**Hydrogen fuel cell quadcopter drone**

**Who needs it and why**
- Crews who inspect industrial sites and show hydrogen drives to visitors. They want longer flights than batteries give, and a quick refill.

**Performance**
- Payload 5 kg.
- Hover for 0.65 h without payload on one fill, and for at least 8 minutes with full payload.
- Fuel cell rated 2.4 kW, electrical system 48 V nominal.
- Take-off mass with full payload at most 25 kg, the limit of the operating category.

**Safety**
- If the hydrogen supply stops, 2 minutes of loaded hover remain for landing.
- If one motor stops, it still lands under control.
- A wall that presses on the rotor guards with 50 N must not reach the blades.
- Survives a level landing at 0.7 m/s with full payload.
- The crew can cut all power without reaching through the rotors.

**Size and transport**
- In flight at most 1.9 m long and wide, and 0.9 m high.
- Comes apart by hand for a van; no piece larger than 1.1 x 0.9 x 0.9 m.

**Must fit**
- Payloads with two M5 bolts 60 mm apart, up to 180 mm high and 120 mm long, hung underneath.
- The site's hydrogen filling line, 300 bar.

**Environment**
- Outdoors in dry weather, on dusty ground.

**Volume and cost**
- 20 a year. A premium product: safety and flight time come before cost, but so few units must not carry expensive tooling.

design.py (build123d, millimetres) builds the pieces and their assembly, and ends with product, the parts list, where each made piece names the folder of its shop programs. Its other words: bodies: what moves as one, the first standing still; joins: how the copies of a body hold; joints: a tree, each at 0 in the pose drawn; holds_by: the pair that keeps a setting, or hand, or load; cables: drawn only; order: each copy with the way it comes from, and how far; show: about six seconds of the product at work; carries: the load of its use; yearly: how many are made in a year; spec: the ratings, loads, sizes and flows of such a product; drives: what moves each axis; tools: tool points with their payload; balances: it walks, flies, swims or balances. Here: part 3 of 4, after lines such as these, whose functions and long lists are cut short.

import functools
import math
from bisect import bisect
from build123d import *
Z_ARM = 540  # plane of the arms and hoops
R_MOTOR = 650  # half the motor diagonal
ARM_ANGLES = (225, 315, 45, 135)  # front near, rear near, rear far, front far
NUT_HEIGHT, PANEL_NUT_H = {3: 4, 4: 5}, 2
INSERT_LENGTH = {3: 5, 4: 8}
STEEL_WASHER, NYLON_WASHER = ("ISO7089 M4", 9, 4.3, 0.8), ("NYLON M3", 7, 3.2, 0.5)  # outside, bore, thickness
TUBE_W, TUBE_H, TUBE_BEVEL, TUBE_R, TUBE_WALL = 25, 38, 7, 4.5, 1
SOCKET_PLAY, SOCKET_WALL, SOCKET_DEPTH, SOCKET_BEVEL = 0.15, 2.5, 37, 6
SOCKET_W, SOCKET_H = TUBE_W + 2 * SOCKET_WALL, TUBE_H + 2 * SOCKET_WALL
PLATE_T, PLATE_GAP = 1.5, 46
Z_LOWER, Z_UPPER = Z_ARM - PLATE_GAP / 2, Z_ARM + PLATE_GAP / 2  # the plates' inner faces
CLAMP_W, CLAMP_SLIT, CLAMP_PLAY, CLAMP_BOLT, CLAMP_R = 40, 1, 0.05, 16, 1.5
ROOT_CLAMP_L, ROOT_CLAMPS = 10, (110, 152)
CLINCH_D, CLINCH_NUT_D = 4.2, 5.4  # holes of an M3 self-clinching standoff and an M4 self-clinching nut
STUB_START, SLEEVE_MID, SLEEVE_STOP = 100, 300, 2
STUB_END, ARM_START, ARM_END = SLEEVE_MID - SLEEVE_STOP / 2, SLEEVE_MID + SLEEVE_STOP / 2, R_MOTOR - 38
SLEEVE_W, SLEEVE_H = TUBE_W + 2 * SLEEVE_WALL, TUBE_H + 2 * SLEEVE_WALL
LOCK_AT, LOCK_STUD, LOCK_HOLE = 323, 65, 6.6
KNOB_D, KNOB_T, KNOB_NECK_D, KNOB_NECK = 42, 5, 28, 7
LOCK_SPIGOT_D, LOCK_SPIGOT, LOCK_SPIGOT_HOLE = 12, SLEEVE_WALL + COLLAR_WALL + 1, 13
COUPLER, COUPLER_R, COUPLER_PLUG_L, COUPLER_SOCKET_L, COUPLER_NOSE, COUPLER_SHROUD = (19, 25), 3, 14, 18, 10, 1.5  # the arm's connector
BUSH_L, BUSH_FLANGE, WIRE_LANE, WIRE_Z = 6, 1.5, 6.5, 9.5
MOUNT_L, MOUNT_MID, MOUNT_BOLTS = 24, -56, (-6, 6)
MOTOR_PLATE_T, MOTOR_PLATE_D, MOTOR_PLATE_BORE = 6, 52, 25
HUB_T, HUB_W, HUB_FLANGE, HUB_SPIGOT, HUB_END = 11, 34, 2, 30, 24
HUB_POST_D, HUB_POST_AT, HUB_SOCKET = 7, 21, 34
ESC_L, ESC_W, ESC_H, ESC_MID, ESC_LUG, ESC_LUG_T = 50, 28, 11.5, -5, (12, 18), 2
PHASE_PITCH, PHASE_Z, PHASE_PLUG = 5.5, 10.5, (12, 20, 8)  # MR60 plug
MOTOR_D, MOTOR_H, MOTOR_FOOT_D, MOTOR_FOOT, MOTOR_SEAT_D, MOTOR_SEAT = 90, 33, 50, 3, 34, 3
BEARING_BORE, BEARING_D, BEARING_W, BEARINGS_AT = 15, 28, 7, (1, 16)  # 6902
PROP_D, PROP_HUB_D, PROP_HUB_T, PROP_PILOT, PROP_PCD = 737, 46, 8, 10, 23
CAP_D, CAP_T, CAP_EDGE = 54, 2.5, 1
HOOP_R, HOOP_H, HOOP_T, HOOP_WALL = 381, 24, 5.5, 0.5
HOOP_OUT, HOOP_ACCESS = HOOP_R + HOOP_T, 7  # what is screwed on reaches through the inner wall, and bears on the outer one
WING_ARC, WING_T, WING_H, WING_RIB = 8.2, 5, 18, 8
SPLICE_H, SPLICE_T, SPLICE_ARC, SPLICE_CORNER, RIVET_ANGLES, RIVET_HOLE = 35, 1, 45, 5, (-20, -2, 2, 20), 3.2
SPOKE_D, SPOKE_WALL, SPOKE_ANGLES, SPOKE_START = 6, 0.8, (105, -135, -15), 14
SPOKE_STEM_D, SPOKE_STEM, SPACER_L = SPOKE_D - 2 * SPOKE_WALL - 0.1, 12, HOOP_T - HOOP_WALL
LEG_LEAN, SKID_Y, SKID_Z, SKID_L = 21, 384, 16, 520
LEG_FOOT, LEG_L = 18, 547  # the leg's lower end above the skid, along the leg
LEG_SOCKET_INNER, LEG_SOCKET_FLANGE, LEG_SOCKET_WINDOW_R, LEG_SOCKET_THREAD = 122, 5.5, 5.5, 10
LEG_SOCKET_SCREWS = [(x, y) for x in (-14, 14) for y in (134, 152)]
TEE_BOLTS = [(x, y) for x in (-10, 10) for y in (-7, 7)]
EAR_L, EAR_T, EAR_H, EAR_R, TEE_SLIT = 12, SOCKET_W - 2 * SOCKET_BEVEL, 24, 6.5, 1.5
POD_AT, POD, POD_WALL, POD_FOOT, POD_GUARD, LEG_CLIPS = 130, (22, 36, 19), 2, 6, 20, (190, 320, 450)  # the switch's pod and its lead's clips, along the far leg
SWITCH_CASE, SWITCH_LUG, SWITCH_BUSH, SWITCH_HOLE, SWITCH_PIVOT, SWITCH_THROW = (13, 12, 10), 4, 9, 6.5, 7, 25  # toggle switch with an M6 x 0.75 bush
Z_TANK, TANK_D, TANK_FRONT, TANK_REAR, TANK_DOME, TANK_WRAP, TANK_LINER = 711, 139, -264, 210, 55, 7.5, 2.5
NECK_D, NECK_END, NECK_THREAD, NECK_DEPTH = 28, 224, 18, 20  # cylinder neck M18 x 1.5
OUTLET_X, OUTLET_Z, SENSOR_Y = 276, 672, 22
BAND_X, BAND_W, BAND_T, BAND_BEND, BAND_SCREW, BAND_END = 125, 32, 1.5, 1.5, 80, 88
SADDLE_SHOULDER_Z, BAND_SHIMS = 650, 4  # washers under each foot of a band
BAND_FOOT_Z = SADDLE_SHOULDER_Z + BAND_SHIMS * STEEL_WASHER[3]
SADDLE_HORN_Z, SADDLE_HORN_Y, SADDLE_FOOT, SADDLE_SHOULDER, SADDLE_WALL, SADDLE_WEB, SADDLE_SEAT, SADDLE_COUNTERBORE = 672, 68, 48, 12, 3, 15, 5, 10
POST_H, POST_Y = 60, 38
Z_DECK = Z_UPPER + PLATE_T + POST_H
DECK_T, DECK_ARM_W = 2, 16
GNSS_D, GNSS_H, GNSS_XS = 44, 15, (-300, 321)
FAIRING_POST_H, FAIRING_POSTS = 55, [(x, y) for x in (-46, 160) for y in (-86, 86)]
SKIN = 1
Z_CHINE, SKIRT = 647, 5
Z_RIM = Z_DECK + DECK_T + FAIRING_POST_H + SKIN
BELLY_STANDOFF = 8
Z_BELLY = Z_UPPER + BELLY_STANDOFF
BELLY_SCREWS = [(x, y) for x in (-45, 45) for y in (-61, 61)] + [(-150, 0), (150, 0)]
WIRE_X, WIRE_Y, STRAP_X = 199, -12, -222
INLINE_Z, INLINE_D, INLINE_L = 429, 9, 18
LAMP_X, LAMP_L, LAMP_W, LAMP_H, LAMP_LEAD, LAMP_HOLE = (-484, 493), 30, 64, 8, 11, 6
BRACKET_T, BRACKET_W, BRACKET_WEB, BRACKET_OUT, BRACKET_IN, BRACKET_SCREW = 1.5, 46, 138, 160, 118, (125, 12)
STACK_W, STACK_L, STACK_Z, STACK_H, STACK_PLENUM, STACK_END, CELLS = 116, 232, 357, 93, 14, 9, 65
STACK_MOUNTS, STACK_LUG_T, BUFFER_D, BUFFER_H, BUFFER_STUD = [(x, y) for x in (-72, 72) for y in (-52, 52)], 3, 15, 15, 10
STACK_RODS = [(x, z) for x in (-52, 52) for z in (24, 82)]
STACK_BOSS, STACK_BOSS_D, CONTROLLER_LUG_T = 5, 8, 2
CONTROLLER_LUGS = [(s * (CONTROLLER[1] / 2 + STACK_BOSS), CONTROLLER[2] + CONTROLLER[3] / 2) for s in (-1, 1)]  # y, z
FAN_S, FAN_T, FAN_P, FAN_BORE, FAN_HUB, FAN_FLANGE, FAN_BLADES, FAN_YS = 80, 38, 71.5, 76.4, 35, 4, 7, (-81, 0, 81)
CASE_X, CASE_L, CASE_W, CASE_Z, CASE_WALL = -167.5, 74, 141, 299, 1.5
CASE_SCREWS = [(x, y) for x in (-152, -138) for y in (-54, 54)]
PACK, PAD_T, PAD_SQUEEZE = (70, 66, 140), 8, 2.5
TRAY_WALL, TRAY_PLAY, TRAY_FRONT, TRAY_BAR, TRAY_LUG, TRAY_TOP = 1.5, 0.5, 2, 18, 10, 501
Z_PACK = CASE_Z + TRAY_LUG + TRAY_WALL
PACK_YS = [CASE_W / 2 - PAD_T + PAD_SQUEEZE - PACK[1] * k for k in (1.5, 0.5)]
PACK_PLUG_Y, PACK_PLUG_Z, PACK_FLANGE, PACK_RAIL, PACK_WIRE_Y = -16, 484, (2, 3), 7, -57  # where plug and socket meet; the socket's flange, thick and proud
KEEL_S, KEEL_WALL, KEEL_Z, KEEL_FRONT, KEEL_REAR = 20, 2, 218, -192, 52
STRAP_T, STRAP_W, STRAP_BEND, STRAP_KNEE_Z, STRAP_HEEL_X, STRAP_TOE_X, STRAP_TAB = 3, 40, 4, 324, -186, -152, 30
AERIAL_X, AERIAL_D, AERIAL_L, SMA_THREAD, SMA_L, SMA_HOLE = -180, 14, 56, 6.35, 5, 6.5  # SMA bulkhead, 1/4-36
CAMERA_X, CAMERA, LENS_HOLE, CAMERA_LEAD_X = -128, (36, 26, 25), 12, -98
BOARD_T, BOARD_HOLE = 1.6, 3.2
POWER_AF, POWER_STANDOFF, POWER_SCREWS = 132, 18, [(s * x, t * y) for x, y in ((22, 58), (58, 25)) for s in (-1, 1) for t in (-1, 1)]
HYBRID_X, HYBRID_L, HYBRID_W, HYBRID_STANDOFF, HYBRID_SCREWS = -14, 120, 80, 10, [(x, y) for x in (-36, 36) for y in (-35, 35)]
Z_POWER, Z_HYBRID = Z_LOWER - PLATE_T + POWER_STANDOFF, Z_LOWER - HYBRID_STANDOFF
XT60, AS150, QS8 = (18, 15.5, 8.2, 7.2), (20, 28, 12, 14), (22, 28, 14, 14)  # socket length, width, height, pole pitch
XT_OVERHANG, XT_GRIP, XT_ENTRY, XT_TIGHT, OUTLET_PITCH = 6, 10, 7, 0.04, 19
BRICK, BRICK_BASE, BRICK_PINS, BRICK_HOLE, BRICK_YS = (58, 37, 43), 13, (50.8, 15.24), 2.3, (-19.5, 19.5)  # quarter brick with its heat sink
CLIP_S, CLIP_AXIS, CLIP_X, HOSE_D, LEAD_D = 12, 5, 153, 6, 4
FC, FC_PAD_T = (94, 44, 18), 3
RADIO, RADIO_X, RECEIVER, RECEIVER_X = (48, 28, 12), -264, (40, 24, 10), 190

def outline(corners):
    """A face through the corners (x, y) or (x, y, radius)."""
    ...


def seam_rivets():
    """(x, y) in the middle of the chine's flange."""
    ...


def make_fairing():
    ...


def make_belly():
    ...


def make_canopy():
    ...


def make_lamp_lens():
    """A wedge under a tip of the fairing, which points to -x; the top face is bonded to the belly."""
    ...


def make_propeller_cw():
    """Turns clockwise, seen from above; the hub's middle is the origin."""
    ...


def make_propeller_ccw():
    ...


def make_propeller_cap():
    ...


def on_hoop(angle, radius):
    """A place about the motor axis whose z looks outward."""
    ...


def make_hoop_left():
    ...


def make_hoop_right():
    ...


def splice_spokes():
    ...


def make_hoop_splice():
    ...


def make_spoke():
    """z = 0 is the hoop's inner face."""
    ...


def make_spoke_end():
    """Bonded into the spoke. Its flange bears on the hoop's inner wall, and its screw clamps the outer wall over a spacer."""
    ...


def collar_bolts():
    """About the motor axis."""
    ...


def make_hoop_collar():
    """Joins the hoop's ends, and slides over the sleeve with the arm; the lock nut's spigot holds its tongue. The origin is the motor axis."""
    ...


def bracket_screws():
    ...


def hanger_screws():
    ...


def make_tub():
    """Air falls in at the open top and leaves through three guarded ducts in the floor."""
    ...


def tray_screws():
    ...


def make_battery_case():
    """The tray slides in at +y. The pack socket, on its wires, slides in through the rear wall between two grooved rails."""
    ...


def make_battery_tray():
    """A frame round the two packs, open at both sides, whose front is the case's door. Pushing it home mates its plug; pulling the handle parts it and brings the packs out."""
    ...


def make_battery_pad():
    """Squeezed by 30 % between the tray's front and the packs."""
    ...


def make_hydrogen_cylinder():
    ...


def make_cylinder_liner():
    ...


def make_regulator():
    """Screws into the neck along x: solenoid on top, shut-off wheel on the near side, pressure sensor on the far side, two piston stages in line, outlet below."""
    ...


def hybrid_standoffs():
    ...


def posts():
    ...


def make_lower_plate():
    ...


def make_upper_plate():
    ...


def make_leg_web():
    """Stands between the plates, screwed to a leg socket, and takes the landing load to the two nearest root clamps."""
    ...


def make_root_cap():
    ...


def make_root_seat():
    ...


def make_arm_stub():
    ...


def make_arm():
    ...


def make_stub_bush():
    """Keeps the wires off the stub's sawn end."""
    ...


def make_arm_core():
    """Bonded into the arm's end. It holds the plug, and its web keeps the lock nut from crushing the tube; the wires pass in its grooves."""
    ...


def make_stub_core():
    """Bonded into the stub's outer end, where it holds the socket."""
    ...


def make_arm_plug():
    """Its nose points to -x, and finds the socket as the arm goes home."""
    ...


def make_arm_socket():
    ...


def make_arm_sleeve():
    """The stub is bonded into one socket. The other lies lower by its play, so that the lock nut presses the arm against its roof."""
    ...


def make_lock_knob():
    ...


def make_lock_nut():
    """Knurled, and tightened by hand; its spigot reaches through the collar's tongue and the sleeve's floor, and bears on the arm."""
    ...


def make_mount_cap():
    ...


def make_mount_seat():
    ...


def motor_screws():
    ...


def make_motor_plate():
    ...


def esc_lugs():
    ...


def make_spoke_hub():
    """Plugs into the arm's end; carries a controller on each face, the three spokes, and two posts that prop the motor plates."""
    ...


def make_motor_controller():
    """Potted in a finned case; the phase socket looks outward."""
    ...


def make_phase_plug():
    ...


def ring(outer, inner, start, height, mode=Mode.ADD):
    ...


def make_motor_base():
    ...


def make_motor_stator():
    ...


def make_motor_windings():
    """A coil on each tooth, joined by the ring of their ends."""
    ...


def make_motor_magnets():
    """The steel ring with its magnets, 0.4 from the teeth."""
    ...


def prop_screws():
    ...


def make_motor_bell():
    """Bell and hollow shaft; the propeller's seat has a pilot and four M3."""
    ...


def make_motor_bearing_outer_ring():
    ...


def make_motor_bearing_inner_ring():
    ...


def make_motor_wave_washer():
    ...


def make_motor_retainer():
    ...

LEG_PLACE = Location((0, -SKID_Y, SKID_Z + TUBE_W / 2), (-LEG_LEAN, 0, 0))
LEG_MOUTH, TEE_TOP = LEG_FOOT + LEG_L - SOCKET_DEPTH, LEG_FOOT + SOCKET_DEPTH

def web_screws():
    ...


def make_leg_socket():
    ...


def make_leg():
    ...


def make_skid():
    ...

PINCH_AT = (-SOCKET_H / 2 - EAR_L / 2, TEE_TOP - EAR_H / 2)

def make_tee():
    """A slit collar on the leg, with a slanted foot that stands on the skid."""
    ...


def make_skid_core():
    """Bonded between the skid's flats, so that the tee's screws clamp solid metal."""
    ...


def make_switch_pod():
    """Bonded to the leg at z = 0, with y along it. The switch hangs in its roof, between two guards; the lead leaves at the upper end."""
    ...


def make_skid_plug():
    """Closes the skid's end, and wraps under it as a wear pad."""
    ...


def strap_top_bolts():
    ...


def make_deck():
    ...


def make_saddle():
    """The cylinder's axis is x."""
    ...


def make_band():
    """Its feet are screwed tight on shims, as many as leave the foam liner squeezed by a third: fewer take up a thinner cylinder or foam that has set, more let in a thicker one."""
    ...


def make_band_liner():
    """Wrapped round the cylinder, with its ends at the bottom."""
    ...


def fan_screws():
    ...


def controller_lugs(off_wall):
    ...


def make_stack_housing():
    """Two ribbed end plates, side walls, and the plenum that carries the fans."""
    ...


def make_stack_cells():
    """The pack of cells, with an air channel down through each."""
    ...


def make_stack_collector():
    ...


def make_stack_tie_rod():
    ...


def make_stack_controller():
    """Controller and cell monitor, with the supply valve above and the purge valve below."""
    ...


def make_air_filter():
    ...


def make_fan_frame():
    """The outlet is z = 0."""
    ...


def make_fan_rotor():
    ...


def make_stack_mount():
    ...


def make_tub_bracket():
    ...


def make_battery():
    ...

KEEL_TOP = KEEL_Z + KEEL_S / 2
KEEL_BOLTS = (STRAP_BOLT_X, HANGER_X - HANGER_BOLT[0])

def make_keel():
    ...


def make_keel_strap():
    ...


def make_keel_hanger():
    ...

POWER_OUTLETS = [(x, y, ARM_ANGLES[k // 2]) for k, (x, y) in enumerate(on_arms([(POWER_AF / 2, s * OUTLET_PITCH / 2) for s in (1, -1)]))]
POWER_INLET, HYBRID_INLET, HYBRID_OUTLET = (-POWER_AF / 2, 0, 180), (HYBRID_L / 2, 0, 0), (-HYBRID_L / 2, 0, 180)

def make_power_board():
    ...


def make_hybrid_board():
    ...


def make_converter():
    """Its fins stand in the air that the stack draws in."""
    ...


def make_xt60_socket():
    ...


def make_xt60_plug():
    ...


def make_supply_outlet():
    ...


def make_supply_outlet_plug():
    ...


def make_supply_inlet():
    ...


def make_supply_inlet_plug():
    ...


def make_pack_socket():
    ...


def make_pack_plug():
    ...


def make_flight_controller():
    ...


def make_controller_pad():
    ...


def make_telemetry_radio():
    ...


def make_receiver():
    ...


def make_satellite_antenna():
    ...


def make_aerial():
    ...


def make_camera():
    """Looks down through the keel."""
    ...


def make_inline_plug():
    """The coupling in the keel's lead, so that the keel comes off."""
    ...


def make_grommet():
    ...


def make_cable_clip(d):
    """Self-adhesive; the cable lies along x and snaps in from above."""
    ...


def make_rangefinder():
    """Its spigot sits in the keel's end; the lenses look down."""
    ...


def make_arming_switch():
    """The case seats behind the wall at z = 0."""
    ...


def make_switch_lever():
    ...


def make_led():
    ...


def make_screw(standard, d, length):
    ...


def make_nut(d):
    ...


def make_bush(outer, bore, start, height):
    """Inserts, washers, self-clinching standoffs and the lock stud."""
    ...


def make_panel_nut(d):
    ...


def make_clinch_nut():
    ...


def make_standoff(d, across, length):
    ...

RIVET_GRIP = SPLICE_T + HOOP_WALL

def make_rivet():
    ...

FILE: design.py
def make_push_rivet():
    """As set: its pin has spread the shank under the two flanges."""
    with BuildPart() as rivet:
        with BuildSketch(Plane.XZ):
            add(outline([(0, 1.2), (2, 1.2), (3, 0.4), (3, 0), (1.5, 0), (1.5, -2 * SKIN), (2, -2 * SKIN), (1.2, -2 * SKIN - 3), (0, -2 * SKIN - 3)]))
        revolve(axis=Axis.Z)
    return rivet.part


THUMB_SCREW_L, THUMB_SCREW_HEAD, THUMB_SCREW_DISC, THUMB_SCREW_H = 8, 12, 2.5, 7.5  # DIN 464 M3


def make_thumb_screw():
    with BuildPart() as screw:
        ring(THUMB_SCREW_HEAD, 0, THUMB_SCREW_H - THUMB_SCREW_DISC, THUMB_SCREW_DISC)
        chamfer(screw.edges().filter_by(GeomType.CIRCLE), 0.3)
        ring(THUMB_SCREW_HEAD / 2, 0, 0, THUMB_SCREW_H)
        ring(3, 0, -THUMB_SCREW_L, THUMB_SCREW_L)
    return screw.part


# ---- Where the copies stand

FLIP = Rot(180, 0, 0)
ARMS = [Location((0, 0, Z_ARM), (0, 0, a)) for a in ARM_ANGLES]
MOUNTS = [arm * Pos(R_MOTOR, 0, 0) for arm in ARMS]
DRIVES = [mount * side for mount in MOUNTS for side in (Location(), FLIP)]  # upper, lower, arm by arm
MOTOR_Z = PLATE_GAP / 2 + MOTOR_PLATE_T
MOTORS = [drive * Pos(0, 0, MOTOR_Z) for drive in DRIVES]
ROTORS = [Pos(mount.position) * side * Pos(0, 0, MOTOR_Z) for mount in MOUNTS for side in (Location(), FLIP)]
CLOCKWISE = [(k // 2 + k) % 2 == 0 for k in range(8)]  # four propellers of each hand, so that their torques cancel
PROPS = [Pos((rotor * Pos(0, 0, MOTOR_H + PROP_HUB_T / 2)).position) for rotor in ROTORS]
ROOTS = [arm * Pos(r, 0, 0) for r in ROOT_CLAMPS for arm in ARMS]  # inner four, outer four
SPOKES = [mount * on_hoop(a, HOOP_R) for mount in MOUNTS for a in SPOKE_ANGLES]
STUB_ENDS = [arm * Location((STUB_END, 0, 0), (0, 0, 180)) for arm in ARMS]
GEAR = [Location(), Rot(0, 0, 180)]  # near, far
LEGS = [side * LEG_PLACE for side in GEAR]
SKIDS = [side * Pos(0, -SKID_Y, SKID_Z) for side in GEAR]
BANDS = [Pos(x, 0, Z_TANK) for x in (-BAND_X, BAND_X)]
STACK = Pos(0, 0, STACK_Z)
FANS = [Pos(0, y, STACK_Z - FAN_T) for y in FAN_YS]
POWER, HYBRID = Pos(0, 0, Z_POWER), Pos(HYBRID_X, 0, Z_HYBRID) * FLIP
on_board = lambda board, x, y, way: board * Location((x, y, BOARD_T), (0, 0, way))
XT60S = [on_board(POWER, *p) for p in POWER_OUTLETS]
SUPPLY_INLETS, SUPPLY_OUTLET = [on_board(POWER, *POWER_INLET), on_board(HYBRID, *HYBRID_INLET)], on_board(HYBRID, *HYBRID_OUTLET)
PACK_COUPLING = Plane((CASE_X + QS8[2] / 2, PACK_PLUG_Y - XT_OVERHANG, PACK_PLUG_Z), (0, 1, 0), (-1, 0, 0)).location * Pos(0, 0, QS8[2]) * FLIP
LAMPS = [Location((x, 0, Z_CHINE - SKIN), (0, 0, a)) for x, a in zip(LAMP_X, (0, 180))]
LEDS = [lamp * Location((LAMP_L + 1, 0, -LAMP_H / 2), (0, -90, 0)) for lamp in LAMPS]
Z_BOTTOM, Z_TOP, Z_SADDLE, Z_FC = Z_LOWER - PLATE_T, Z_UPPER + PLATE_T, Z_DECK + DECK_T, Z_UPPER + PLATE_T + FC_PAD_T
LOOP_Y = 0.6 * SENSOR_Y
on_far_leg = lambda along, off=0, x=0: LEGS[1] * Plane((x, -TUBE_W / 2 - off, along), (1, 0, 0), (0, -1, 0)).location  # z looks outward
SWITCH = on_far_leg(POD_AT, POD[2] - POD_WALL)
LEVER = SWITCH * Location((0, 0, SWITCH_PIVOT), (0, -SWITCH_THROW / 2, 0))


def spots(places, z, turn=Location()):
    return [Pos(x, y, z) * turn for x, y in places]


def root_spots(roots, side):
    return [root * side * Pos(0, s * CLAMP_BOLT, PLATE_GAP / 2 + PLATE_T) for root in roots for s in (-1, 1)]


def mount_spots(side):
    return [mount * side * Pos(MOUNT_MID + u, s * CLAMP_BOLT, MOTOR_Z) for mount in MOUNTS for u in MOUNT_BOLTS for s in (-1, 1)]


def lifted(places, height, turn=Location()):
    return [place * Pos(0, 0, height) * turn for place in places]


LEG_SOCKET_SPOTS = [(x, s * y) for s in (-1, 1) for x, y in LEG_SOCKET_SCREWS]
BAND_SPOTS = [(x, s * BAND_SCREW) for x in (-BAND_X, BAND_X) for s in (-1, 1)]
SHIMS = [spot for k in range(BAND_SHIMS) for spot in spots(BAND_SPOTS, SADDLE_SHOULDER_Z + k * STEEL_WASHER[3])]
HOOP_GRIP, ESC_GRIP, KEEL_GRIP = HOOP_T + WING_T, HUB_T + 2 * ESC_LUG_T, KEEL_WALL + STRAP_T
SCREWS = {  # standard, diameter, length, the places under their heads
    "Seat screw": ("ISO4762", 3, 10, root_spots(ROOTS[:4], FLIP)),
    "Bracket screw": ("ISO4762", 3, 12, lifted(root_spots(ROOTS[4:], FLIP), BRACKET_T)),
    "Root bolt": ("ISO4762", 3, 35, root_spots(ROOTS, Location())),
    "Root pin": ("ISO4762", 3, 55, lifted(ROOTS[:4], PLATE_GAP / 2 + PLATE_T)),
    "Web screw": ("ISO7380", 4, 8, [side * screw * Pos(0, 0, PLATE_T) for side in GEAR for screw in web_screws()]),
    "Leg socket screw": ("ISO4762", 4, 10, spots(LEG_SOCKET_SPOTS, Z_BOTTOM, FLIP) + spots(LEG_SOCKET_SPOTS, Z_TOP)),
    "Leg bolt": ("ISO4762", 4, 50, [leg * Location((-SOCKET_H / 2, 0, LEG_MOUTH + SOCKET_DEPTH / 2), (0, -90, 0)) for leg in LEGS]),
    "Pinch bolt": ("ISO4762", 4, 20, [leg * Location((PINCH_AT[0], -EAR_T / 2, PINCH_AT[1]), (90, 0, 0)) for leg in LEGS]),
    "Skid screw": ("ISO10642", 3, 35, [skid * Pos(x, y, -TUBE_W / 2) * FLIP for skid in SKIDS for x, y in TEE_BOLTS]),
    "Mount bolt": ("ISO4762", 3, 35, mount_spots(Location())),
    "Mount screw": ("ISO4762", 3, 12, mount_spots(FLIP)),
    "Mount pin": ("ISO4762", 3, 65, [mount * Pos(MOUNT_MID, 0, MOTOR_Z) for mount in MOUNTS]),
    "Motor screw": ("ISO7380", 4, 12, [motor * Pos(x, y, -MOTOR_PLATE_T) * FLIP for motor in MOTORS for x, y in motor_screws()]),
    "Controller screw": ("ISO7380", 3, 20, [mount * Pos(x, y, ESC_GRIP / 2) for mount in MOUNTS for x, y in esc_lugs()]),
    "Propeller screw": ("ISO10642", 3, 16, [rotor * Pos(x, y, MOTOR_H + PROP_HUB_T + CAP_T) for rotor in ROTORS for x, y in prop_screws()]),
    "Hoop bolt": ("ISO7380", 3, 16, [mount * on_hoop(a, HOOP_OUT) for mount in MOUNTS for a in collar_bolts()]),
    "Spoke screw": ("ISO7380", 3, 12, [spoke * Pos(0, 0, HOOP_T + SPLICE_T * (a in splice_spokes())) for spoke, a in zip(SPOKES, SPOKE_ANGLES * 4)]),
    "Power board screw": ("ISO7380", 3, 6, [POWER * spot for spot in spots(POWER_SCREWS, BOARD_T)]),
    "Hybrid board screw": ("ISO7380", 3, 6, [HYBRID * spot for spot in spots(HYBRID_SCREWS, BOARD_T)]),
    "Post screw": ("ISO4762", 4, 10, spots(posts(), Z_UPPER, FLIP)),
    "Belly screw": ("ISO7380", 3, 6, spots(BELLY_SCREWS, Z_BELLY + SKIN + NYLON_WASHER[3])),
    "Saddle screw": ("ISO4762", 4, 16, spots(posts(), Z_SADDLE + SADDLE_SEAT + STEEL_WASHER[3])),
    "Band screw": ("ISO4762", 4, 16, spots(BAND_SPOTS, BAND_FOOT_Z + BAND_T + STEEL_WASHER[3])),
    "Deck screw": ("ISO7380", 3, 8, spots(FAIRING_POSTS, Z_DECK, FLIP)),
    "Canopy screw": ("ISO7380", 3, 10, spots(FAIRING_POSTS, Z_RIM + SKIN + NYLON_WASHER[3])),
    "Tub screw": ("ISO4762", 4, 8, lifted(bracket_screws(), BRACKET_T)),
    "Stack screw": ("ISO4762", 4, 8, spots(STACK_MOUNTS, STACK_Z + STACK_LUG_T)),
    "Lug screw": ("ISO7380", 3, 6, [STACK * lug for lug in controller_lugs(STACK_BOSS + CONTROLLER_LUG_T)]),
    "Fan screw": ("ISO7380", 4, 45, spots(fan_screws(), STACK_Z - FAN_T, FLIP)),
    "Case screw": ("ISO4762", 4, 10, spots(CASE_SCREWS, Z_LOWER)),
    "Strap screw": ("ISO4762", 4, 8, spots(strap_top_bolts(), Z_SADDLE)),
    "Hanger screw": ("ISO4762", 4, 10, lifted(hanger_screws(), STRAP_T)),
    "Keel bolt": ("ISO4762", 4, 12, [Pos(x, 0, KEEL_TOP - KEEL_WALL) * FLIP for x in KEEL_BOLTS]),
}
NUTS = {  # the bolt, and what it grips
    "Leg nut": ("Leg bolt", SOCKET_H), "Pin nut": ("Mount pin", 2 * MOTOR_Z), "Controller nut": ("Controller screw", ESC_GRIP),
    "Root nut": ("Root pin", PLATE_GAP + 2 * PLATE_T), "Hoop nut": ("Hoop bolt", HOOP_GRIP), "Keel nut": ("Keel bolt", KEEL_GRIP)}
WASHERS = {  # the screw, and the kind
    "Saddle washer": ("Saddle screw", STEEL_WASHER), "Band washer": ("Band screw", STEEL_WASHER), "Belly washer": ("Belly screw", NYLON_WASHER), "Canopy washer": ("Canopy screw", NYLON_WASHER)}
INSERTS = {  # diameter, places, the pieces that take them
    "Tub insert": (4, bracket_screws() + hanger_screws() + spots(STACK_MOUNTS, STACK_Z - BUFFER_H), ["Tub-1"] * 14),
    "Case insert": (4, spots(CASE_SCREWS, Z_BOTTOM), ["Battery case-1"] * 4),
    "Door insert": (3, tray_screws(), ["Battery case-1"] * 2),
    "Saddle insert": (4, spots(BAND_SPOTS, SADDLE_SHOULDER_Z), ["Saddle-1"] * 2 + ["Saddle-2"] * 2)}
CLINCHED = {  # length, places, the plate
    "Power standoff": (POWER_STANDOFF, spots(POWER_SCREWS, Z_BOTTOM), "Lower plate-1"),
    "Hybrid standoff": (HYBRID_STANDOFF, spots(hybrid_standoffs(), Z_LOWER, FLIP), "Lower plate-1"),
    "Belly standoff": (BELLY_STANDOFF, spots(BELLY_SCREWS, Z_UPPER), "Upper plate-1")}
RIVETS = [mount * on_hoop(a, HOOP_OUT + SPLICE_T) for mount in MOUNTS for a in RIVET_ANGLES]


def copies(piece, places):
    return [place * piece for place in places]


def screws(name):
    return copies(make_screw(*SCREWS[name][:3]), SCREWS[name][3])


def nut_places(name):
    bolt, grip = NUTS[name]
    return lifted(SCREWS[bolt][3], -grip, FLIP)


def nuts(name):
    return copies(make_nut(SCREWS[NUTS[name][0]][1]), nut_places(name))


def washers(name):
    screw, (_, outer, bore, thickness) = WASHERS[name]
    return copies(make_bush(outer, bore, 0, thickness), lifted(SCREWS[screw][3], -thickness))


def inserts(name):
    d, places, _ = INSERTS[name]
    return copies(make_bush(d + 1, d, -INSERT_LENGTH[d], INSERT_LENGTH[d]), places)


def clinched(name):
    return copies(make_bush(CLINCH_D, 3, 0, CLINCHED[name][0]), CLINCHED[name][1])


if __name__ == "__main__":
    assembly = Compound(children=[
        Pos(0, 0, Z_BOTTOM) * make_lower_plate(),  # Lower plate-1
        Pos(0, 0, Z_UPPER) * make_upper_plate(),  # Upper plate-1
        *copies(make_root_seat(), [root * FLIP for root in ROOTS]),  # Root seat
        *copies(make_root_cap(), ROOTS),  # Root cap
        *copies(make_arm_stub(), [arm * Pos(STUB_START, 0, 0) for arm in ARMS]),  # Arm stub
        *copies(make_stub_bush(), [arm * Pos(STUB_START, 0, 0) for arm in ARMS]),  # Stub bush
        *copies(make_stub_core(), STUB_ENDS),  # Stub core
        *copies(make_arm_socket(), STUB_ENDS),  # Arm socket
        *copies(make_arm_sleeve(), [arm * Pos(SLEEVE_MID, 0, 0) for arm in ARMS]),  # Arm sleeve
        *copies(make_arm(), [arm * Pos(ARM_START, 0, 0) for arm in ARMS]),  # Arm
        *copies(make_arm_core(), [arm * Pos(ARM_START, 0, 0) for arm in ARMS]),  # Arm core
        *copies(make_arm_plug(), [arm * Pos(ARM_START, 0, 0) for arm in ARMS]),  # Arm plug
        *copies(make_lock_knob(), [arm * Pos(LOCK_AT, 0, SLEEVE_H / 2) for arm in ARMS]),  # Lock knob
        *copies(make_bush(6, 0, -LOCK_STUD, LOCK_STUD), [arm * Pos(LOCK_AT, 0, SLEEVE_H / 2 + KNOB_NECK + KNOB_T) for arm in ARMS]),  # Lock stud
        *copies(make_lock_nut(), [arm * Pos(LOCK_AT, 0, -TUBE_H / 2 - LOCK_SPIGOT) * FLIP for arm in ARMS]),  # Lock nut
        *copies(make_mount_cap(), [mount * Pos(MOUNT_MID, 0, 0) for mount in MOUNTS]),  # Mount cap
        *copies(make_mount_seat(), [mount * Pos(MOUNT_MID, 0, 0) * FLIP for mount in MOUNTS]),  # Mount seat
        *copies(make_motor_plate(), lifted(DRIVES, PLATE_GAP / 2)),  # Motor plate
        *copies(make_spoke_hub(), MOUNTS),  # Spoke hub
        *copies(make_motor_controller(), lifted(DRIVES, HUB_T / 2)),  # Motor controller
        *copies(make_phase_plug(), [drive * Pos(ESC_MID + ESC_L / 2, 0, PHASE_Z) for drive in DRIVES]),  # Phase plug
        *copies(make_motor_base(), MOTORS),  # Motor base
        *copies(make_motor_stator(), MOTORS),  # Motor stator
        *copies(make_motor_windings(), MOTORS),  # Motor windings
        *copies(make_motor_bearing_outer_ring(), [motor * Pos(0, 0, z) for motor in MOTORS for z in BEARINGS_AT]),  # Motor bearing outer ring
        *copies(make_motor_bearing_inner_ring(), [rotor * Pos(0, 0, z) for rotor in ROTORS for z in BEARINGS_AT]),  # Motor bearing inner ring
        *copies(make_motor_bell(), ROTORS),  # Motor bell
        *copies(make_motor_magnets(), ROTORS),  # Motor magnets
        *copies(make_motor_wave_washer(), ROTORS),  # Motor wave washer
        *copies(make_motor_retainer(), ROTORS),  # Motor retainer
        *copies(make_propeller_cw(), [p for p, cw in zip(PROPS, CLOCKWISE) if cw]),  # Propeller CW
        *copies(make_propeller_ccw(), [p for p, cw in zip(PROPS, CLOCKWISE) if not cw]),  # Propeller CCW
        *copies(make_propeller_cap(), lifted(ROTORS, MOTOR_H + PROP_HUB_T)),  # Propeller cap
        *copies(make_spoke(), SPOKES),  # Spoke
        *copies(make_spoke_end(), SPOKES),  # Spoke end
        *copies(make_bush(6, 3.2, 0, SPACER_L), SPOKES),  # Hoop spacer
        *copies(make_hoop_left(), MOUNTS),  # Hoop left
        *copies(make_hoop_right(), [mount * FLIP for mount in MOUNTS]),  # Hoop right
        *copies(make_hoop_splice(), MOUNTS),  # Hoop splice

        *copies(make_hoop_collar(), MOUNTS),  # Hoop collar
        *copies(make_rivet(), RIVETS),  # Splice rivet
        *copies(make_leg_socket(), GEAR),  # Leg socket
        *copies(make_leg_web(), [side * Location((0, -LEG_SOCKET_INNER, Z_ARM), (-90, 0, 0)) for side in GEAR]),  # Leg web
        *copies(make_leg(), lifted(LEGS, LEG_FOOT, Rot(0, -90, 0))),  # Leg
        *copies(make_tee(), LEGS),  # Tee
        *copies(make_skid(), [skid * Location((-SKID_L / 2, 0, 0), (90, 0, 0)) for skid in SKIDS]),  # Skid
        *copies(make_skid_core(), SKIDS),  # Skid core
        *copies(make_skid_plug(), [skid * end * Pos(SKID_L / 2, 0, 0) for skid in SKIDS for end in GEAR]),  # Skid plug
        *copies(make_standoff(4, 7, POST_H), spots(posts(), Z_TOP)),  # Deck post
        Pos(0, 0, Z_DECK) * make_deck(),  # Deck-1
        *copies(make_saddle(), BANDS),  # Saddle
        *copies(make_band_liner(), BANDS),  # Band liner
        *copies(make_bush(*STEEL_WASHER[1:3], 0, STEEL_WASHER[3]), SHIMS),  # Band shim
        *copies(make_band(), BANDS),  # Band
        Pos(0, 0, Z_TANK) * make_hydrogen_cylinder(),  # Hydrogen cylinder-1
        Pos(0, 0, Z_TANK) * make_cylinder_liner(),  # Cylinder liner-1
        Pos(0, 0, Z_TANK) * make_regulator(),  # Regulator-1
        *copies(make_standoff(3, 5.5, FAIRING_POST_H), spots(FAIRING_POSTS, Z_SADDLE)),  # Fairing post
        Location() * make_belly(),  # Belly-1
        Location() * make_fairing(),  # Fairing-1
        *copies(make_push_rivet(), spots(seam_rivets(), Z_CHINE + SKIN)),  # Seam rivet
        Location() * make_canopy(),  # Canopy-1
        LAMPS[0] * make_lamp_lens(),  # Nose lens-1
        LAMPS[1] * make_lamp_lens(),  # Tail lens-1
        LEDS[0] * make_led(),  # Nose LED-1
        LEDS[1] * make_led(),  # Tail LED-1
        Location() * make_tub(),  # Tub-1
        *copies(make_tub_bracket(), [Rot(0, 0, a) for a in ARM_ANGLES]),  # Tub bracket
        *copies(make_stack_mount(), spots(STACK_MOUNTS, STACK_Z - BUFFER_H)),  # Stack mount
        STACK * make_stack_housing(),  # Stack housing-1
        STACK * make_stack_cells(),  # Stack cells-1
        *copies(make_stack_collector(), [STACK * side for side in GEAR]),  # Stack collector
        *copies(make_stack_tie_rod(), [STACK * Location((x, 0, z), (90, 0, 0)) for x, z in STACK_RODS]),  # Stack tie rod
        STACK * make_stack_controller(),  # Stack controller-1
        Pos(0, 0, STACK_Z + STACK_H) * make_air_filter(),  # Air filter-1
        *copies(make_fan_frame(), FANS),  # Fan frame
        *copies(make_fan_rotor(), FANS),  # Fan rotor
        Location() * make_battery_case(),  # Battery case-1
        Location() * make_battery_tray(),  # Battery tray-1
        *copies(make_thumb_screw(), lifted(tray_screws(), TRAY_FRONT)),  # Door screw
        Location((CASE_X, CASE_W / 2, Z_PACK + PACK[2] / 2), (90, 0, 0)) * make_battery_pad(),  # Battery pad-1
        PACK_COUPLING * make_pack_socket(),  # Pack socket-1
        PACK_COUPLING * make_pack_plug(),  # Pack plug-1
        *copies(make_battery(), [Pos(CASE_X, y, Z_PACK) for y in PACK_YS]),  # Battery
        on_far_leg(POD_AT) * make_switch_pod(),  # Switch pod-1
        SWITCH * make_arming_switch(),  # Arming switch-1
        LEVER * make_switch_lever(),  # Switch lever-1
        SWITCH * Pos(0, 0, POD_WALL) * make_panel_nut(6),  # Switch nut-1
        Pos(0, 0, KEEL_Z) * make_keel(),  # Keel-1
        Location() * make_keel_strap(),  # Keel strap-1
        Location() * make_keel_hanger(),  # Keel hanger-1
        *copies(make_clinch_nut(), spots(strap_top_bolts(), Z_DECK - STRAP_T, FLIP)),  # Strap nut
        Pos(AERIAL_X, 0, KEEL_Z - KEEL_S / 2) * make_aerial(),  # Aerial-1
        Pos(AERIAL_X, 0, KEEL_Z - KEEL_S / 2 + KEEL_WALL) * make_panel_nut(SMA_THREAD),  # Aerial nut-1
        Pos(CAMERA_X, 0, KEEL_TOP) * make_camera(),  # Camera-1
        Pos(CAMERA_LEAD_X, 0, KEEL_TOP) * make_grommet(),  # Grommet-1
        Pos(WIRE_X, WIRE_Y, INLINE_Z) * make_inline_plug(),  # Inline plug-1
        Pos(CLIP_X, 0, Z_UPPER) * FLIP * make_cable_clip(HOSE_D),  # Hose clip-1
        *copies(make_cable_clip(LEAD_D), [Pos(CLIP_X, LOOP_Y, Z_UPPER) * FLIP, Pos(CLIP_X, WIRE_Y, Z_BELLY + SKIN), *(on_far_leg(along) * Rot(0, 0, 90) for along in LEG_CLIPS)]),  # Lead clip
        Pos(KEEL_REAR, 0, KEEL_Z) * make_rangefinder(),  # Rangefinder-1
        POWER * make_power_board(),  # Power board-1
        HYBRID * make_hybrid_board(),  # Hybrid board-1
        *copies(make_xt60_socket(), XT60S),  # XT60 socket
        *copies(make_xt60_plug(), XT60S),  # XT60 plug
        *copies(make_converter(), [HYBRID * Pos(0, y, BOARD_T) for y in BRICK_YS]),  # Converter
        *copies(make_supply_inlet(), SUPPLY_INLETS),  # Supply inlet
        *copies(make_supply_inlet_plug(), SUPPLY_INLETS),  # Supply inlet plug
        SUPPLY_OUTLET * make_supply_outlet(),  # Supply outlet-1
        SUPPLY_OUTLET * make_supply_outlet_plug(),  # Supply outlet plug-1
        Pos(0, 0, Z_TOP) * make_controller_pad(),  # Controller pad-1
        Pos(0, 0, Z_FC) * make_flight_controller(),  # Flight controller-1
        *copies(make_satellite_antenna(), [Pos(x, 0, Z_SADDLE) for x in GNSS_XS]),  # Satellite antenna
        Pos(RADIO_X, 0, Z_DECK) * FLIP * make_telemetry_radio(),  # Telemetry radio-1
        Pos(RECEIVER_X, 0, Z_DECK) * FLIP * make_receiver(),  # Receiver-1
        *screws("Seat screw"),  # Seat screw
        *screws("Bracket screw"),  # Bracket screw
        *screws("Root bolt"),  # Root bolt
        *screws("Root pin"),  # Root pin
        *screws("Web screw"),  # Web screw
        *screws("Leg socket screw"),  # Leg socket screw
        *screws("Leg bolt"),  # Leg bolt
        *screws("Pinch bolt"),  # Pinch bolt
        *screws("Skid screw"),  # Skid screw
        *screws("Mount bolt"),  # Mount bolt
        *screws("Mount screw"),  # Mount screw
        *screws("Mount pin"),  # Mount pin
        *screws("Motor screw"),  # Motor screw
        *screws("Controller screw"),  # Controller screw
        *screws("Propeller screw"),  # Propeller screw
        *screws("Hoop bolt"),  # Hoop bolt
        *screws("Spoke screw"),  # Spoke screw
        *screws("Power board screw"),  # Power board screw
        *screws("Hybrid board screw"),  # Hybrid board screw
        *screws("Post screw"),  # Post screw
        *screws("Belly screw"),  # Belly screw
        *screws("Saddle screw"),  # Saddle screw
        *screws("Band screw"),  # Band screw
        *screws("Deck screw"),  # Deck screw
        *screws("Canopy screw"),  # Canopy screw
        *screws("Tub screw"),  # Tub screw
        *screws("Stack screw"),  # Stack screw
        *screws("Lug screw"),  # Lug screw
        *screws("Fan screw"),  # Fan screw
        *screws("Case screw"),  # Case screw
        *screws("Strap screw"),  # Strap screw
        *screws("Hanger screw"),  # Hanger screw
        *screws("Keel bolt"),  # Keel bolt
        *nuts("Leg nut"),  # Leg nut
        *nuts("Pin nut"),  # Pin nut
        *nuts("Root nut"),  # Root nut
        *nuts("Controller nut"),  # Controller nut
        *nuts("Hoop nut"),  # Hoop nut
        *nuts("Keel nut"),  # Keel nut
        *washers("Saddle washer"),  # Saddle washer
        *washers("Band washer"),  # Band washer
        *washers("Belly washer"),  # Belly washer
        *washers("Canopy washer"),  # Canopy washer
        *inserts("Tub insert"),  # Tub insert
        *inserts("Case insert"),  # Case insert
        *inserts("Door insert"),  # Door insert
        *inserts("Saddle insert"),  # Saddle insert
        *clinched("Power standoff"),  # Power standoff
        *clinched("Hybrid standoff"),  # Hybrid standoff
        *clinched("Belly standoff"),  # Belly standoff
    ])


# ---- The product

def named(piece, first, last=None):
    return [f"{piece}-{n}" for n in range(first, (last or first) + 1)]


def share(piece, k, each):
    """The k-th lot of so many copies."""
    return named(piece, k * each + 1, (k + 1) * each)


def made(folder, material, finish, **more):
    return {"folder": folder, "material": material, "finish": finish, **more}


def bought(name, material, finish, grams, *threads, **more):
    return {"bought": name, "material": material, "finish": finish, "grams": grams, **({"threads": list(threads)} if threads else {}), **more}


def thread(d, start, end, male=False, pitch=None):
    return {"male": male, "d": d, "pitch": pitch or {3: 0.5, 4: 0.7, 6: 1}[d], "from": list(start), "to": list(end)}


def way(place, local=(0, 0, 1)):
    return [round(v, 6) for v in (place * Pos(local)).position - place.position]


def put(names, direction, travel):
    return {"put": names, "from": list(direction), "travel": travel}


def along_own_axis(name, places, travel, first=1, last=None, local=(0, 0, 1)):
    """One step for each run of copies that come from the same direction."""
    steps = []
    for n in range(first, (last or len(places)) + 1):
        if steps and steps[-1]["from"] == way(places[n - 1], local):
            steps[-1]["put"] += named(name, n)
        else:
            steps.append(put(named(name, n), way(places[n - 1], local), travel))
    return steps


def drive_in(name, lot=0, each=None):
    _, _, length, places = SCREWS[name]
    each = each or len(places)
    return along_own_axis(name, places, length + 1, lot * each + 1, (lot + 1) * each)


def washed(washer):
    """The washers, then their screws."""
    screw = WASHERS[washer][0]
    return [*along_own_axis(washer, SCREWS[screw][3], 20), *drive_in(screw)]


def plug_in(name, place, *onward):
    """Out of its socket, and then by these moves."""
    return {"put": [name], "path": [way(place, (XT_ENTRY + 1, 0, 0)), *onward]}


def run_on(name, lot=0, each=None):
    places = nut_places(name)
    each = each or len(places)
    return along_own_axis(name, places, 9, lot * each + 1, (lot + 1) * each)


def melt_in(name, lot=0, each=None):
    places = INSERTS[name][1]
    each = each or len(places)
    return along_own_axis(name, places, 10, lot * each + 1, (lot + 1) * each)


def group(name, first, *steps):
    return {"group": name, "steps": [{"put": first}, *steps]}


def cable(d, finish, corners, radius=None):
    """Straight runs through the corners, with an arc at each."""
    radius, corners = radius or 3.5 * d, [Vector(c) for c in corners]
    ways = [(b - a).normalized() for a, b in zip(corners, corners[1:])]
    through = [(corners[0], ways[0])]
    for corner, before, after in zip(corners[1:], ways, ways[1:]):
        back = radius * math.tan(math.radians(before.get_angle(after)) / 2)
        through += [(corner - before * back, before), (corner + after * back, after)]
    through.append((corners[-1], ways[-1]))
    apart = [p for p, q in zip(through, through[1:]) if (q[0] - p[0]).length > 0.5] + through[-1:]
    return {"d": d, "finish": finish, "through": [["frame", [round(v, 2) for v in p], [round(v, 4) for v in w]] for p, w in apart]}


def at(place, *point):
    return (place * Pos(*point)).position


def plug_tail(place, size, pole, lift=0, out=0):
    """Where a wire leaves a plug, or a point further out."""
    return at(place, XT_OVERHANG + XT_GRIP + out, pole * size[3] / 2, size[2] / 2 + lift)


ALUMINIUM, SHEET, PROFILE, ANODISED, NYLON = "aluminium 6061-T6", "aluminium 5052-H32", "aluminium 6063-T6", "#1d1f23 anodised aluminium", "#1f2124 plastic"
MOTOR = "brushless outrunner motor 8110, 100 KV, 48 V, 20 A continuous, 32 A peak, with 6902 bearings"
FUEL_CELL = "air-cooled PEM fuel cell module 2.4 kW, 42 V at 57 A, 65 V open, with controller, supply and purge valves and thermistors"
CYLINDER = "hydrogen cylinder type III, 4.7 L, 300 bar, M18 x 1.5"
FAN = "axial fan 80 x 80 x 38 with brushless motor, 48 V, 30 W, 225 m3/h"
TOGGLE = "sealed toggle switch with locking lever and M6 x 0.75 bush, two poles, 3 A, with a 10 kohm resistor soldered across each pole"
COUPLING = "with four 40 A and four signal contacts, crimped and removable"
SUPPLY = "two poles and signal pins, 70 A continuous, 140 A peak"
ABOVE, BELOW = (0, 0, 1), (0, 0, -1)

pieces = {
    "Lower plate": made("lower_plate", ALUMINIUM, ANODISED),
    "Upper plate": made("upper_plate", ALUMINIUM, ANODISED),
    "Root seat": made("root_seat", ALUMINIUM, ANODISED),
    "Root cap": made("root_cap", ALUMINIUM, ANODISED),
    "Arm stub": made("arm_stub", ALUMINIUM, ANODISED),
    "Stub bush": made("stub_bush", "PA12", NYLON),
    "Stub core": made("stub_core", "PA12", NYLON),
    "Arm core": made("arm_core", "PA12", NYLON),
    "Arm sleeve": made("arm_sleeve", ALUMINIUM, ANODISED),
    "Arm": made("arm", ALUMINIUM, ANODISED),
    "Lock knob": made("lock_knob", ALUMINIUM, ANODISED),
    "Lock nut": made("lock_nut", ALUMINIUM, ANODISED),
    "Mount cap": made("mount_cap", ALUMINIUM, ANODISED),
    "Mount seat": made("mount_seat", ALUMINIUM, ANODISED),
    "Motor plate": made("motor_plate", ALUMINIUM, ANODISED),
    "Spoke hub": made("spoke_hub", "PA12", NYLON),
    "Propeller cap": made("propeller_cap", ALUMINIUM, "#3a3d42 anodised aluminium"),
    "Spoke": made("spoke", ALUMINIUM, ANODISED),
    "Spoke end": made("spoke_end", ALUMINIUM, ANODISED),
    "Hoop left": made("hoop_left", ALUMINIUM, ANODISED),
    "Hoop right": made("hoop_right", ALUMINIUM, ANODISED),
    "Hoop splice": made("hoop_splice", SHEET, ANODISED),
    "Hoop collar": made("hoop_collar", "PA12", NYLON),
    "Leg socket": made("leg_socket", ALUMINIUM, ANODISED),
    "Leg web": made("leg_web", ALUMINIUM, ANODISED),
    "Switch pod": made("switch_pod", "PA12", NYLON),
    "Leg": made("leg", ALUMINIUM, ANODISED),
    "Tee": made("tee", ALUMINIUM, ANODISED),
    "Skid": made("skid", ALUMINIUM, ANODISED),
    "Skid core": made("skid_core", ALUMINIUM, "aluminium"),
    "Skid plug": made("skid_plug", "PA12", NYLON),
    "Deck": made("deck", ALUMINIUM, ANODISED),
    "Saddle": made("saddle", "PA12", NYLON),
    "Band liner": made("band_liner", "foam", "black foam"),
    "Band": made("band", SHEET, ANODISED),
    "Belly": made("belly", "ABS", "#46484c plastic"),
    "Fairing": made("fairing", "ABS", "white plastic", inside="#1f2124 plastic"),  # black sheet with a white cap layer
    "Canopy": made("canopy", "PC", "#30343a clear"),
    "Nose lens": made("lamp_lens", "resin", "#e0303a plastic"),
    "Tail lens": made("lamp_lens", "resin", "#58c860 plastic"),
    "Tub": made("tub", "PA12", "#34363a plastic"),
    "Tub bracket": made("tub_bracket", SHEET, ANODISED),
    "Air filter": made("air_filter", "foam", "black foam"),
    "Battery case": made("battery_case", "PA12", NYLON),
    "Battery tray": made("battery_tray", "PA12", NYLON),
    "Battery pad": made("battery_pad", "foam", "black foam"),
    "Controller pad": made("controller_pad", "foam", "black foam"),
    "Keel": made("keel", PROFILE, ANODISED),
    "Keel strap": made("keel_strap", SHEET, ANODISED),
    "Keel hanger": made("keel_hanger", SHEET, ANODISED),
    "Power board": made("power_board", "FR4", "black"),
    "Hybrid board": made("hybrid_board", "FR4", "black"),
    "Motor base": bought(MOTOR, "aluminium 7075", ANODISED, 50, *[thread(4, (x, y, 0), (x, y, 8)) for x, y in motor_screws()]),
    "Motor stator": bought(MOTOR, "electrical steel", "steel", 80),
    "Motor windings": bought(MOTOR, "varnished copper", "copper", 58),
    "Motor bearing outer ring": bought(MOTOR, "bearing steel", "steel", 10),
    "Motor bearing inner ring": bought(MOTOR, "bearing steel", "steel", 6),
    "Motor bell": bought(MOTOR, "aluminium 7075", "#3a3d42 anodised aluminium", 55, *[thread(3, (x, y, MOTOR_H), (x, y, MOTOR_H - 7)) for x, y in prop_screws()]),
    "Motor magnets": bought(MOTOR, "neodymium magnets in a steel ring", "nickel", 50),
    "Motor wave washer": bought(MOTOR, "spring steel", "blackened steel", 0.5),
    "Motor retainer": bought(MOTOR, "aluminium 7075", "aluminium", 3),
    "Propeller CW": bought("carbon propeller 29 x 8, two blades, clockwise", "carbon fibre on a foam core", "#23262c plastic", 105),
    "Propeller CCW": bought("carbon propeller 29 x 8, two blades, anticlockwise", "carbon fibre on a foam core", "#23262c plastic", 105),
    "Motor controller": bought("brushless speed controller 40 A, 14S, potted, opto-isolated input, freewheeling", "aluminium", ANODISED, 45),
    "Phase plug": bought("MR60 plug, three poles, 30 A continuous, 60 A peak", "PA6", "black plastic", 6),
    "Hydrogen cylinder": bought(CYLINDER, "carbon fibre in epoxy", "#7e1518 paint", 2000),
    "Cylinder liner": bought(CYLINDER, "aluminium 6061", "aluminium", 900, thread(NECK_THREAD, (NECK_END, 0, 0), (NECK_END - NECK_DEPTH - 4, 0, 0), pitch=1.5)),
    "Regulator": bought("two-stage hydrogen regulator 300 to 0.7 bar, with shut-off valve, 12 V solenoid (closed at rest), pressure sensor, fill port, burst disc and neck O-ring",
                        "aluminium 6082", ANODISED, 380, thread(NECK_THREAD, (NECK_END, 0, 0), (NECK_END - NECK_DEPTH, 0, 0), True, 1.5)),
    "Stack housing": bought(FUEL_CELL, "aluminium", ANODISED, 480, *[thread(4, (x, y, 0), (x, y, STACK_PLENUM - 4)) for x, y in fan_screws()],
                            *[thread(3, (STACK_W / 2 + STACK_BOSS, y, z), (STACK_W / 2 - 0.5, y, z)) for y, z in CONTROLLER_LUGS]),
    "Stack cells": bought(FUEL_CELL, "coated stainless steel plates and membranes", "#44464a paint", 1850),
    "Stack collector": bought(FUEL_CELL, "copper", "copper", 70),
    "Stack tie rod": bought(FUEL_CELL, "stainless steel", "steel", 25),
    "Stack controller": bought(FUEL_CELL, "aluminium", ANODISED, 260),
    "Fan frame": bought(FAN, "PBT-GF30", "black plastic", 85),
    "Fan rotor": bought(FAN, "PBT-GF30", "dark grey plastic", 55),
    "Stack mount": bought("rubber buffer mount 15 x 15 M4, stud 10 mm and tapped hole", "rubber between steel plates", "black rubber", 7.6,
                          thread(4, (0, 0, 0), (0, 0, -BUFFER_STUD), True), thread(4, (0, 0, BUFFER_H), (0, 0, BUFFER_H - 6))),
    "Battery": bought("lithium polymer pack 6S, 22.2 V, 8 Ah, 25 C, 50 C for 10 s, with protection board, balancer and thermistor", "lithium polymer", "#2a4f9a plastic", 1140),
    "Converter": bought("quarter-brick buck-boost DC/DC converter with heat sink, fins 30 high, 1.2 kW, 9 to 80 V in, adjustable output voltage and current limit", "aluminium", ANODISED, 160),
    "XT60 socket": bought("XT60PW-F board socket, 30 A continuous, 60 A peak", "PA6", "yellow plastic", 4),
    "XT60 plug": bought("XT60 plug, 30 A continuous, 60 A peak", "PA6", "yellow plastic", 4),
    "Supply inlet": bought(f"AS150U board connector, male, {SUPPLY}", "PA6", "black plastic", 13),
    "Supply inlet plug": bought(f"AS150U plug, female, {SUPPLY}", "PA6", "black plastic", 13),
    "Supply outlet": bought(f"AS150U board connector, female, {SUPPLY}", "PA6", "black plastic", 13),
    "Supply outlet plug": bought(f"AS150U plug, male, {SUPPLY}", "PA6", "black plastic", 13),
    "Pack socket": bought("QS8 panel connector, male, 110 A continuous, 300 A peak", "PA6", "black plastic", 17),
    "Pack plug": bought("QS8-S anti-spark plug, female, 110 A continuous, 300 A peak", "PA6", "black plastic", 17),
    "Arm socket": bought(f"blind-mate socket {COUPLING}", "PA6", "black plastic", 11),
    "Arm plug": bought(f"blind-mate plug {COUPLING}", "PA6", "black plastic", 11),
    "Flight controller": bought("flight controller, two 5 V inputs, three inertial units, compass, barometer, 8 motor outputs", "ABS", "#d8641c plastic", 75),
    "Satellite antenna": bought("GNSS receiver with patch antenna and compass, CAN, 5 V", "ABS", "black plastic", 32),
    "Telemetry radio": bought("telemetry radio 920 MHz, 5 V", "aluminium", ANODISED, 22),
    "Receiver": bought("control receiver 2.4 GHz, 5 V", "ABS", "black plastic", 12),
    "Aerial": bought("stub antenna 920 MHz with SMA bulkhead", "ABS", "black plastic", 14, thread(SMA_THREAD, (0, 0, 0), (0, 0, SMA_L), True, 25.4 / 36)),
    "Camera": bought("downward camera, CAN, 5 V", "ABS", "black plastic", 28),
    "Inline plug": bought("keyed inline connector pair, four poles", "PA6", "black plastic", 3),
    "Grommet": bought("cable grommet, groove 8, bore 5", "rubber EPDM", "black rubber", 0.3),
    "Hose clip": bought(f"self-adhesive cable clip {HOSE_D} mm", "PA6", "black plastic", 0.5),
    "Lead clip": bought(f"self-adhesive cable clip 2.5 to {LEAD_D} mm", "PA6", "black plastic", 0.4),
    "Rangefinder": bought("laser rangefinder 40 m, CAN, 5 V", "ABS", "black plastic", 12),
    "Deck post": bought(f"hexagon standoff M4 x {POST_H}, female-female, aluminium", "aluminium", ANODISED, 6, thread(4, (0, 0, 0), (0, 0, 12)), thread(4, (0, 0, POST_H), (0, 0, POST_H - 12))),
    "Fairing post": bought(f"hexagon standoff M3 x {FAIRING_POST_H}, female-female, aluminium", "aluminium", ANODISED, 3.5,
                           thread(3, (0, 0, 0), (0, 0, 9)), thread(3, (0, 0, FAIRING_POST_H), (0, 0, FAIRING_POST_H - 9))),
    "Arming switch": bought(TOGGLE, "brass", "nickel", 5, thread(6, (0, 0, 0.5), (0, 0, SWITCH_BUSH), True, 0.75)),
    "Switch lever": bought(TOGGLE, "brass", "chrome", 0.9),
    "Switch nut": bought("panel nut M6 x 0.75", "brass", "nickel", 0.5, thread(6, (0, 0, 0), (0, 0, PANEL_NUT_H), pitch=0.75)),
    "Aerial nut": bought("SMA bulkhead nut 1/4-36", "brass", "brass", 0.4, thread(SMA_THREAD, (0, 0, 0), (0, 0, PANEL_NUT_H), pitch=25.4 / 36)),
    "Nose LED": {"bought": "LED 5", "finish": "red plastic"},
    "Tail LED": {"bought": "LED 5", "finish": "green plastic"},
    "Lock stud": bought(f"stud M6 x {LOCK_STUD}, 8.8, with a nylon locking patch at each end", "steel", "blackened steel", 12, thread(6, (0, 0, 0), (0, 0, -LOCK_STUD), True)),
    "Splice rivet": {"bought": f"RIVET 3x{RIVET_GRIP:g}", "material": "aluminium", "finish": ANODISED},
    "Hoop spacer": bought(f"aluminium round spacer M3 x {SPACER_L:g}, plain, outside 6", "aluminium", "aluminium", 0.3),
    "Seam rivet": bought("nylon push rivet 3 mm, removable, grip 1.5 to 2.5", "PA6", "white plastic", 0.1),
    "Door screw": bought("knurled thumb screw M3 x 8, with collar, head 12 x 7.5, with a nylon locking patch", "stainless steel 303", "blackened steel", 3.6, thread(3, (0, 0, 0), (0, 0, -THUMB_SCREW_L), True)),
    "Strap nut": {"bought": "CLINCH M4"},
    "Band shim": {"bought": STEEL_WASHER[0]},
    **{name: {"bought": f"{standard} M{d}x{length}", "finish": "blackened steel"} for name, (standard, d, length, _) in SCREWS.items()},
    **{name: {"bought": f"ISO10511 M{SCREWS[bolt][1]}", "finish": "blackened steel"} for name, (bolt, _) in NUTS.items()},
    **{name: {"bought": kind[0]} for name, (_, kind) in WASHERS.items()},
    **{name: {"bought": f"INSERT M{d}x{INSERT_LENGTH[d]}"} for name, (d, _, _) in INSERTS.items()},
    **{name: {"bought": f"STANDOFF M3x{length}"} for name, (length, _, _) in CLINCHED.items()},
}

ROTOR_NAMES = [f"{end} {side} {level} rotor" for end, side in (("front", "near"), ("rear", "near"), ("rear", "far"), ("front", "far")) for level in ("upper", "lower")]
PROP_NAMES = [f"Propeller {'CW' if cw else 'CCW'}-{CLOCKWISE[:k + 1].count(cw)}" for k, cw in enumerate(CLOCKWISE)]
FAN_NAMES = [f"stack fan {k + 1}" for k in range(len(FANS))]


def motor_fixed(k):
    return [f"Motor {part}-{k + 1}" for part in ("base", "stator", "windings")] + share("Motor bearing outer ring", k, 2)


def motor_moving(k):
    return [f"Motor {part}-{k + 1}" for part in ("bell", "magnets", "wave washer", "retainer")] + share("Motor bearing inner ring", k, 2)


# Screws in tapped metal take medium threadlocker, but for those on ABS and PC, which their nylon washers lock. The lock nuts turn stiffly on the studs' patches.
joins = [
    *[[f"{piece}-{k}", f"{into}-{k}", "glue"] for k in range(1, 5) for piece, into in (
        ("Stub bush", "Arm stub"), ("Stub core", "Arm stub"), ("Arm core", "Arm"), ("Arm socket", "Stub core"), ("Arm plug", "Arm core"))],
    *[[f"Leg-{k}", f"Leg socket-{k}", "glue"] for k in (1, 2)],
    *[[f"Arm sleeve-{k}", f"Arm stub-{k}", "glue"] for k in range(1, 5)],
    *[[f"Spoke-{k + 1}", f"Spoke hub-{k // 3 + 1}", "glue"] for k in range(len(SPOKES))],
    *[[f"Spoke end-{k + 1}", f"Spoke-{k + 1}", "glue"] for k in range(len(SPOKES))],
    *[[f"Phase plug-{k}", f"Motor controller-{k}", "press"] for k in range(1, 9)],  # held by their sprung contacts
    *[[f"Tee-{k}", f"Leg-{k}", "clamp"] for k in (1, 2)],
    *[[f"Skid core-{k}", f"Skid-{k}", "glue"] for k in (1, 2)],
    *[[f"Skid plug-{k + 1}", f"Skid-{k // 2 + 1}", "glue"] for k in range(4)],
    *[[f"Band liner-{k}", "Hydrogen cylinder-1", "glue"] for k in (1, 2)],  # self-adhesive
    *[[f"{name}-{k + 1}", piece, "press"] for name, (_, _, into) in INSERTS.items() for k, piece in enumerate(into)],  # knurled, and melted in
    *[[f"{name}-{k + 1}", plate, "press"] for name, (_, places, plate) in CLINCHED.items() for k in range(len(places))],  # these and the strap nuts clinch into the sheet
    *[[f"Strap nut-{k}", "Keel strap-1", "press"] for k in (1, 2)],
    *[[part, "Power board-1", "solder"] for part in [*named("XT60 socket", 1, 8), "Supply inlet-1"]],
    *[[part, "Hybrid board-1", "solder"] for part in [*named("Converter", 1, 2), "Supply inlet-2", "Supply outlet-1"]],
    *[[f"{plug}-{k + 1}", f"{socket}-{k + 1}", "press"] for plug, socket, count in (  # held by their sprung contacts
        ("XT60 plug", "XT60 socket", 8), ("Supply inlet plug", "Supply inlet", 2), ("Supply outlet plug", "Supply outlet", 1)) for k in range(count)],
    ["Pack socket-1", "Battery case-1", "glue"], ["Pack plug-1", "Battery tray-1", "glue"],
    *[[rivet, "Belly-1", "snap"] for rivet in named("Seam rivet", 1, len(seam_rivets()))],
    *[[part, "Leg-2", "glue"] for part in ["Switch pod-1", *named("Lead clip", 3, 2 + len(LEG_CLIPS))]],
    *[join for end in ("Nose", "Tail") for join in ([f"{end} lens-1", "Belly-1", "glue"], [f"{end} LED-1", f"{end} lens-1", "glue"])],
    *[[unit, "Deck-1", "glue"] for unit in ("Satellite antenna-1", "Satellite antenna-2", "Telemetry radio-1", "Receiver-1")],  # foam tape
    ["Hose clip-1", "Upper plate-1", "glue"], ["Lead clip-1", "Upper plate-1", "glue"], ["Lead clip-2", "Belly-1", "glue"],
    ["Controller pad-1", "Upper plate-1", "glue"], ["Flight controller-1", "Controller pad-1", "glue"], ["Battery pad-1", "Battery tray-1", "glue"],
    ["Air filter-1", "Stack housing-1", "press"], ["Camera-1", "Keel-1", "glue"], ["Rangefinder-1", "Keel-1", "glue"], ["Grommet-1", "Keel-1", "snap"],
]


def motor_group(k):
    return group(f"motor {k + 1}", motor_fixed(k) + motor_moving(k), put(named("Motor plate", k + 1), way(MOTORS[k], BELOW), 10), *drive_in("Motor screw", k, 4))


def stub_group(k):
    out, n = way(ARMS[k], (1, 0, 0)), k + 1
    return group(f"stub {n}", named("Arm stub", n), put(named("Stub bush", n), way(ARMS[k], (-1, 0, 0)), BUSH_L + 5), put(named("Stub core", n), out, COUPLER_SOCKET_L + 7),
                 put(named("Arm socket", n), out, COUPLER_SOCKET_L + 5), put(named("Arm sleeve", n), out, SOCKET_DEPTH + 5))


def guard_steps(k):
    n = k + 1
    spacers = lambda side: [step for i, a in enumerate(SPOKE_ANGLES, 3 * k + 1) if side * a > 0 for step in along_own_axis("Hoop spacer", SPOKES, SPACER_L + 3, i, i, BELOW)]
    return [*along_own_axis("Spoke", SPOKES, HUB_SOCKET, 3 * k + 1, 3 * k + 3), *along_own_axis("Spoke end", SPOKES, SPOKE_STEM + 3, 3 * k + 1, 3 * k + 3),
            *[step for half, side in (("Hoop left", 1), ("Hoop right", -1)) for step in (group(f"{half.lower()} {n}", named(half, n), *spacers(side)), put([f"@{half.lower()} {n}"], ABOVE, 50))],
            {"put": named("Hoop collar", n), "path": [way(ARMS[k], (HOOP_T + 1, 0, 0)), [0, 0, -2 * SLEEVE_H]]}, *drive_in("Hoop bolt", k, 4), *run_on("Hoop nut", k, 4),
            put(named("Hoop splice", n), way(ARMS[k], (1, 0, 0)), 40), *along_own_axis("Splice rivet", RIVETS, 10, 4 * k + 1, 4 * k + 4), *drive_in("Spoke screw", k, 3)]
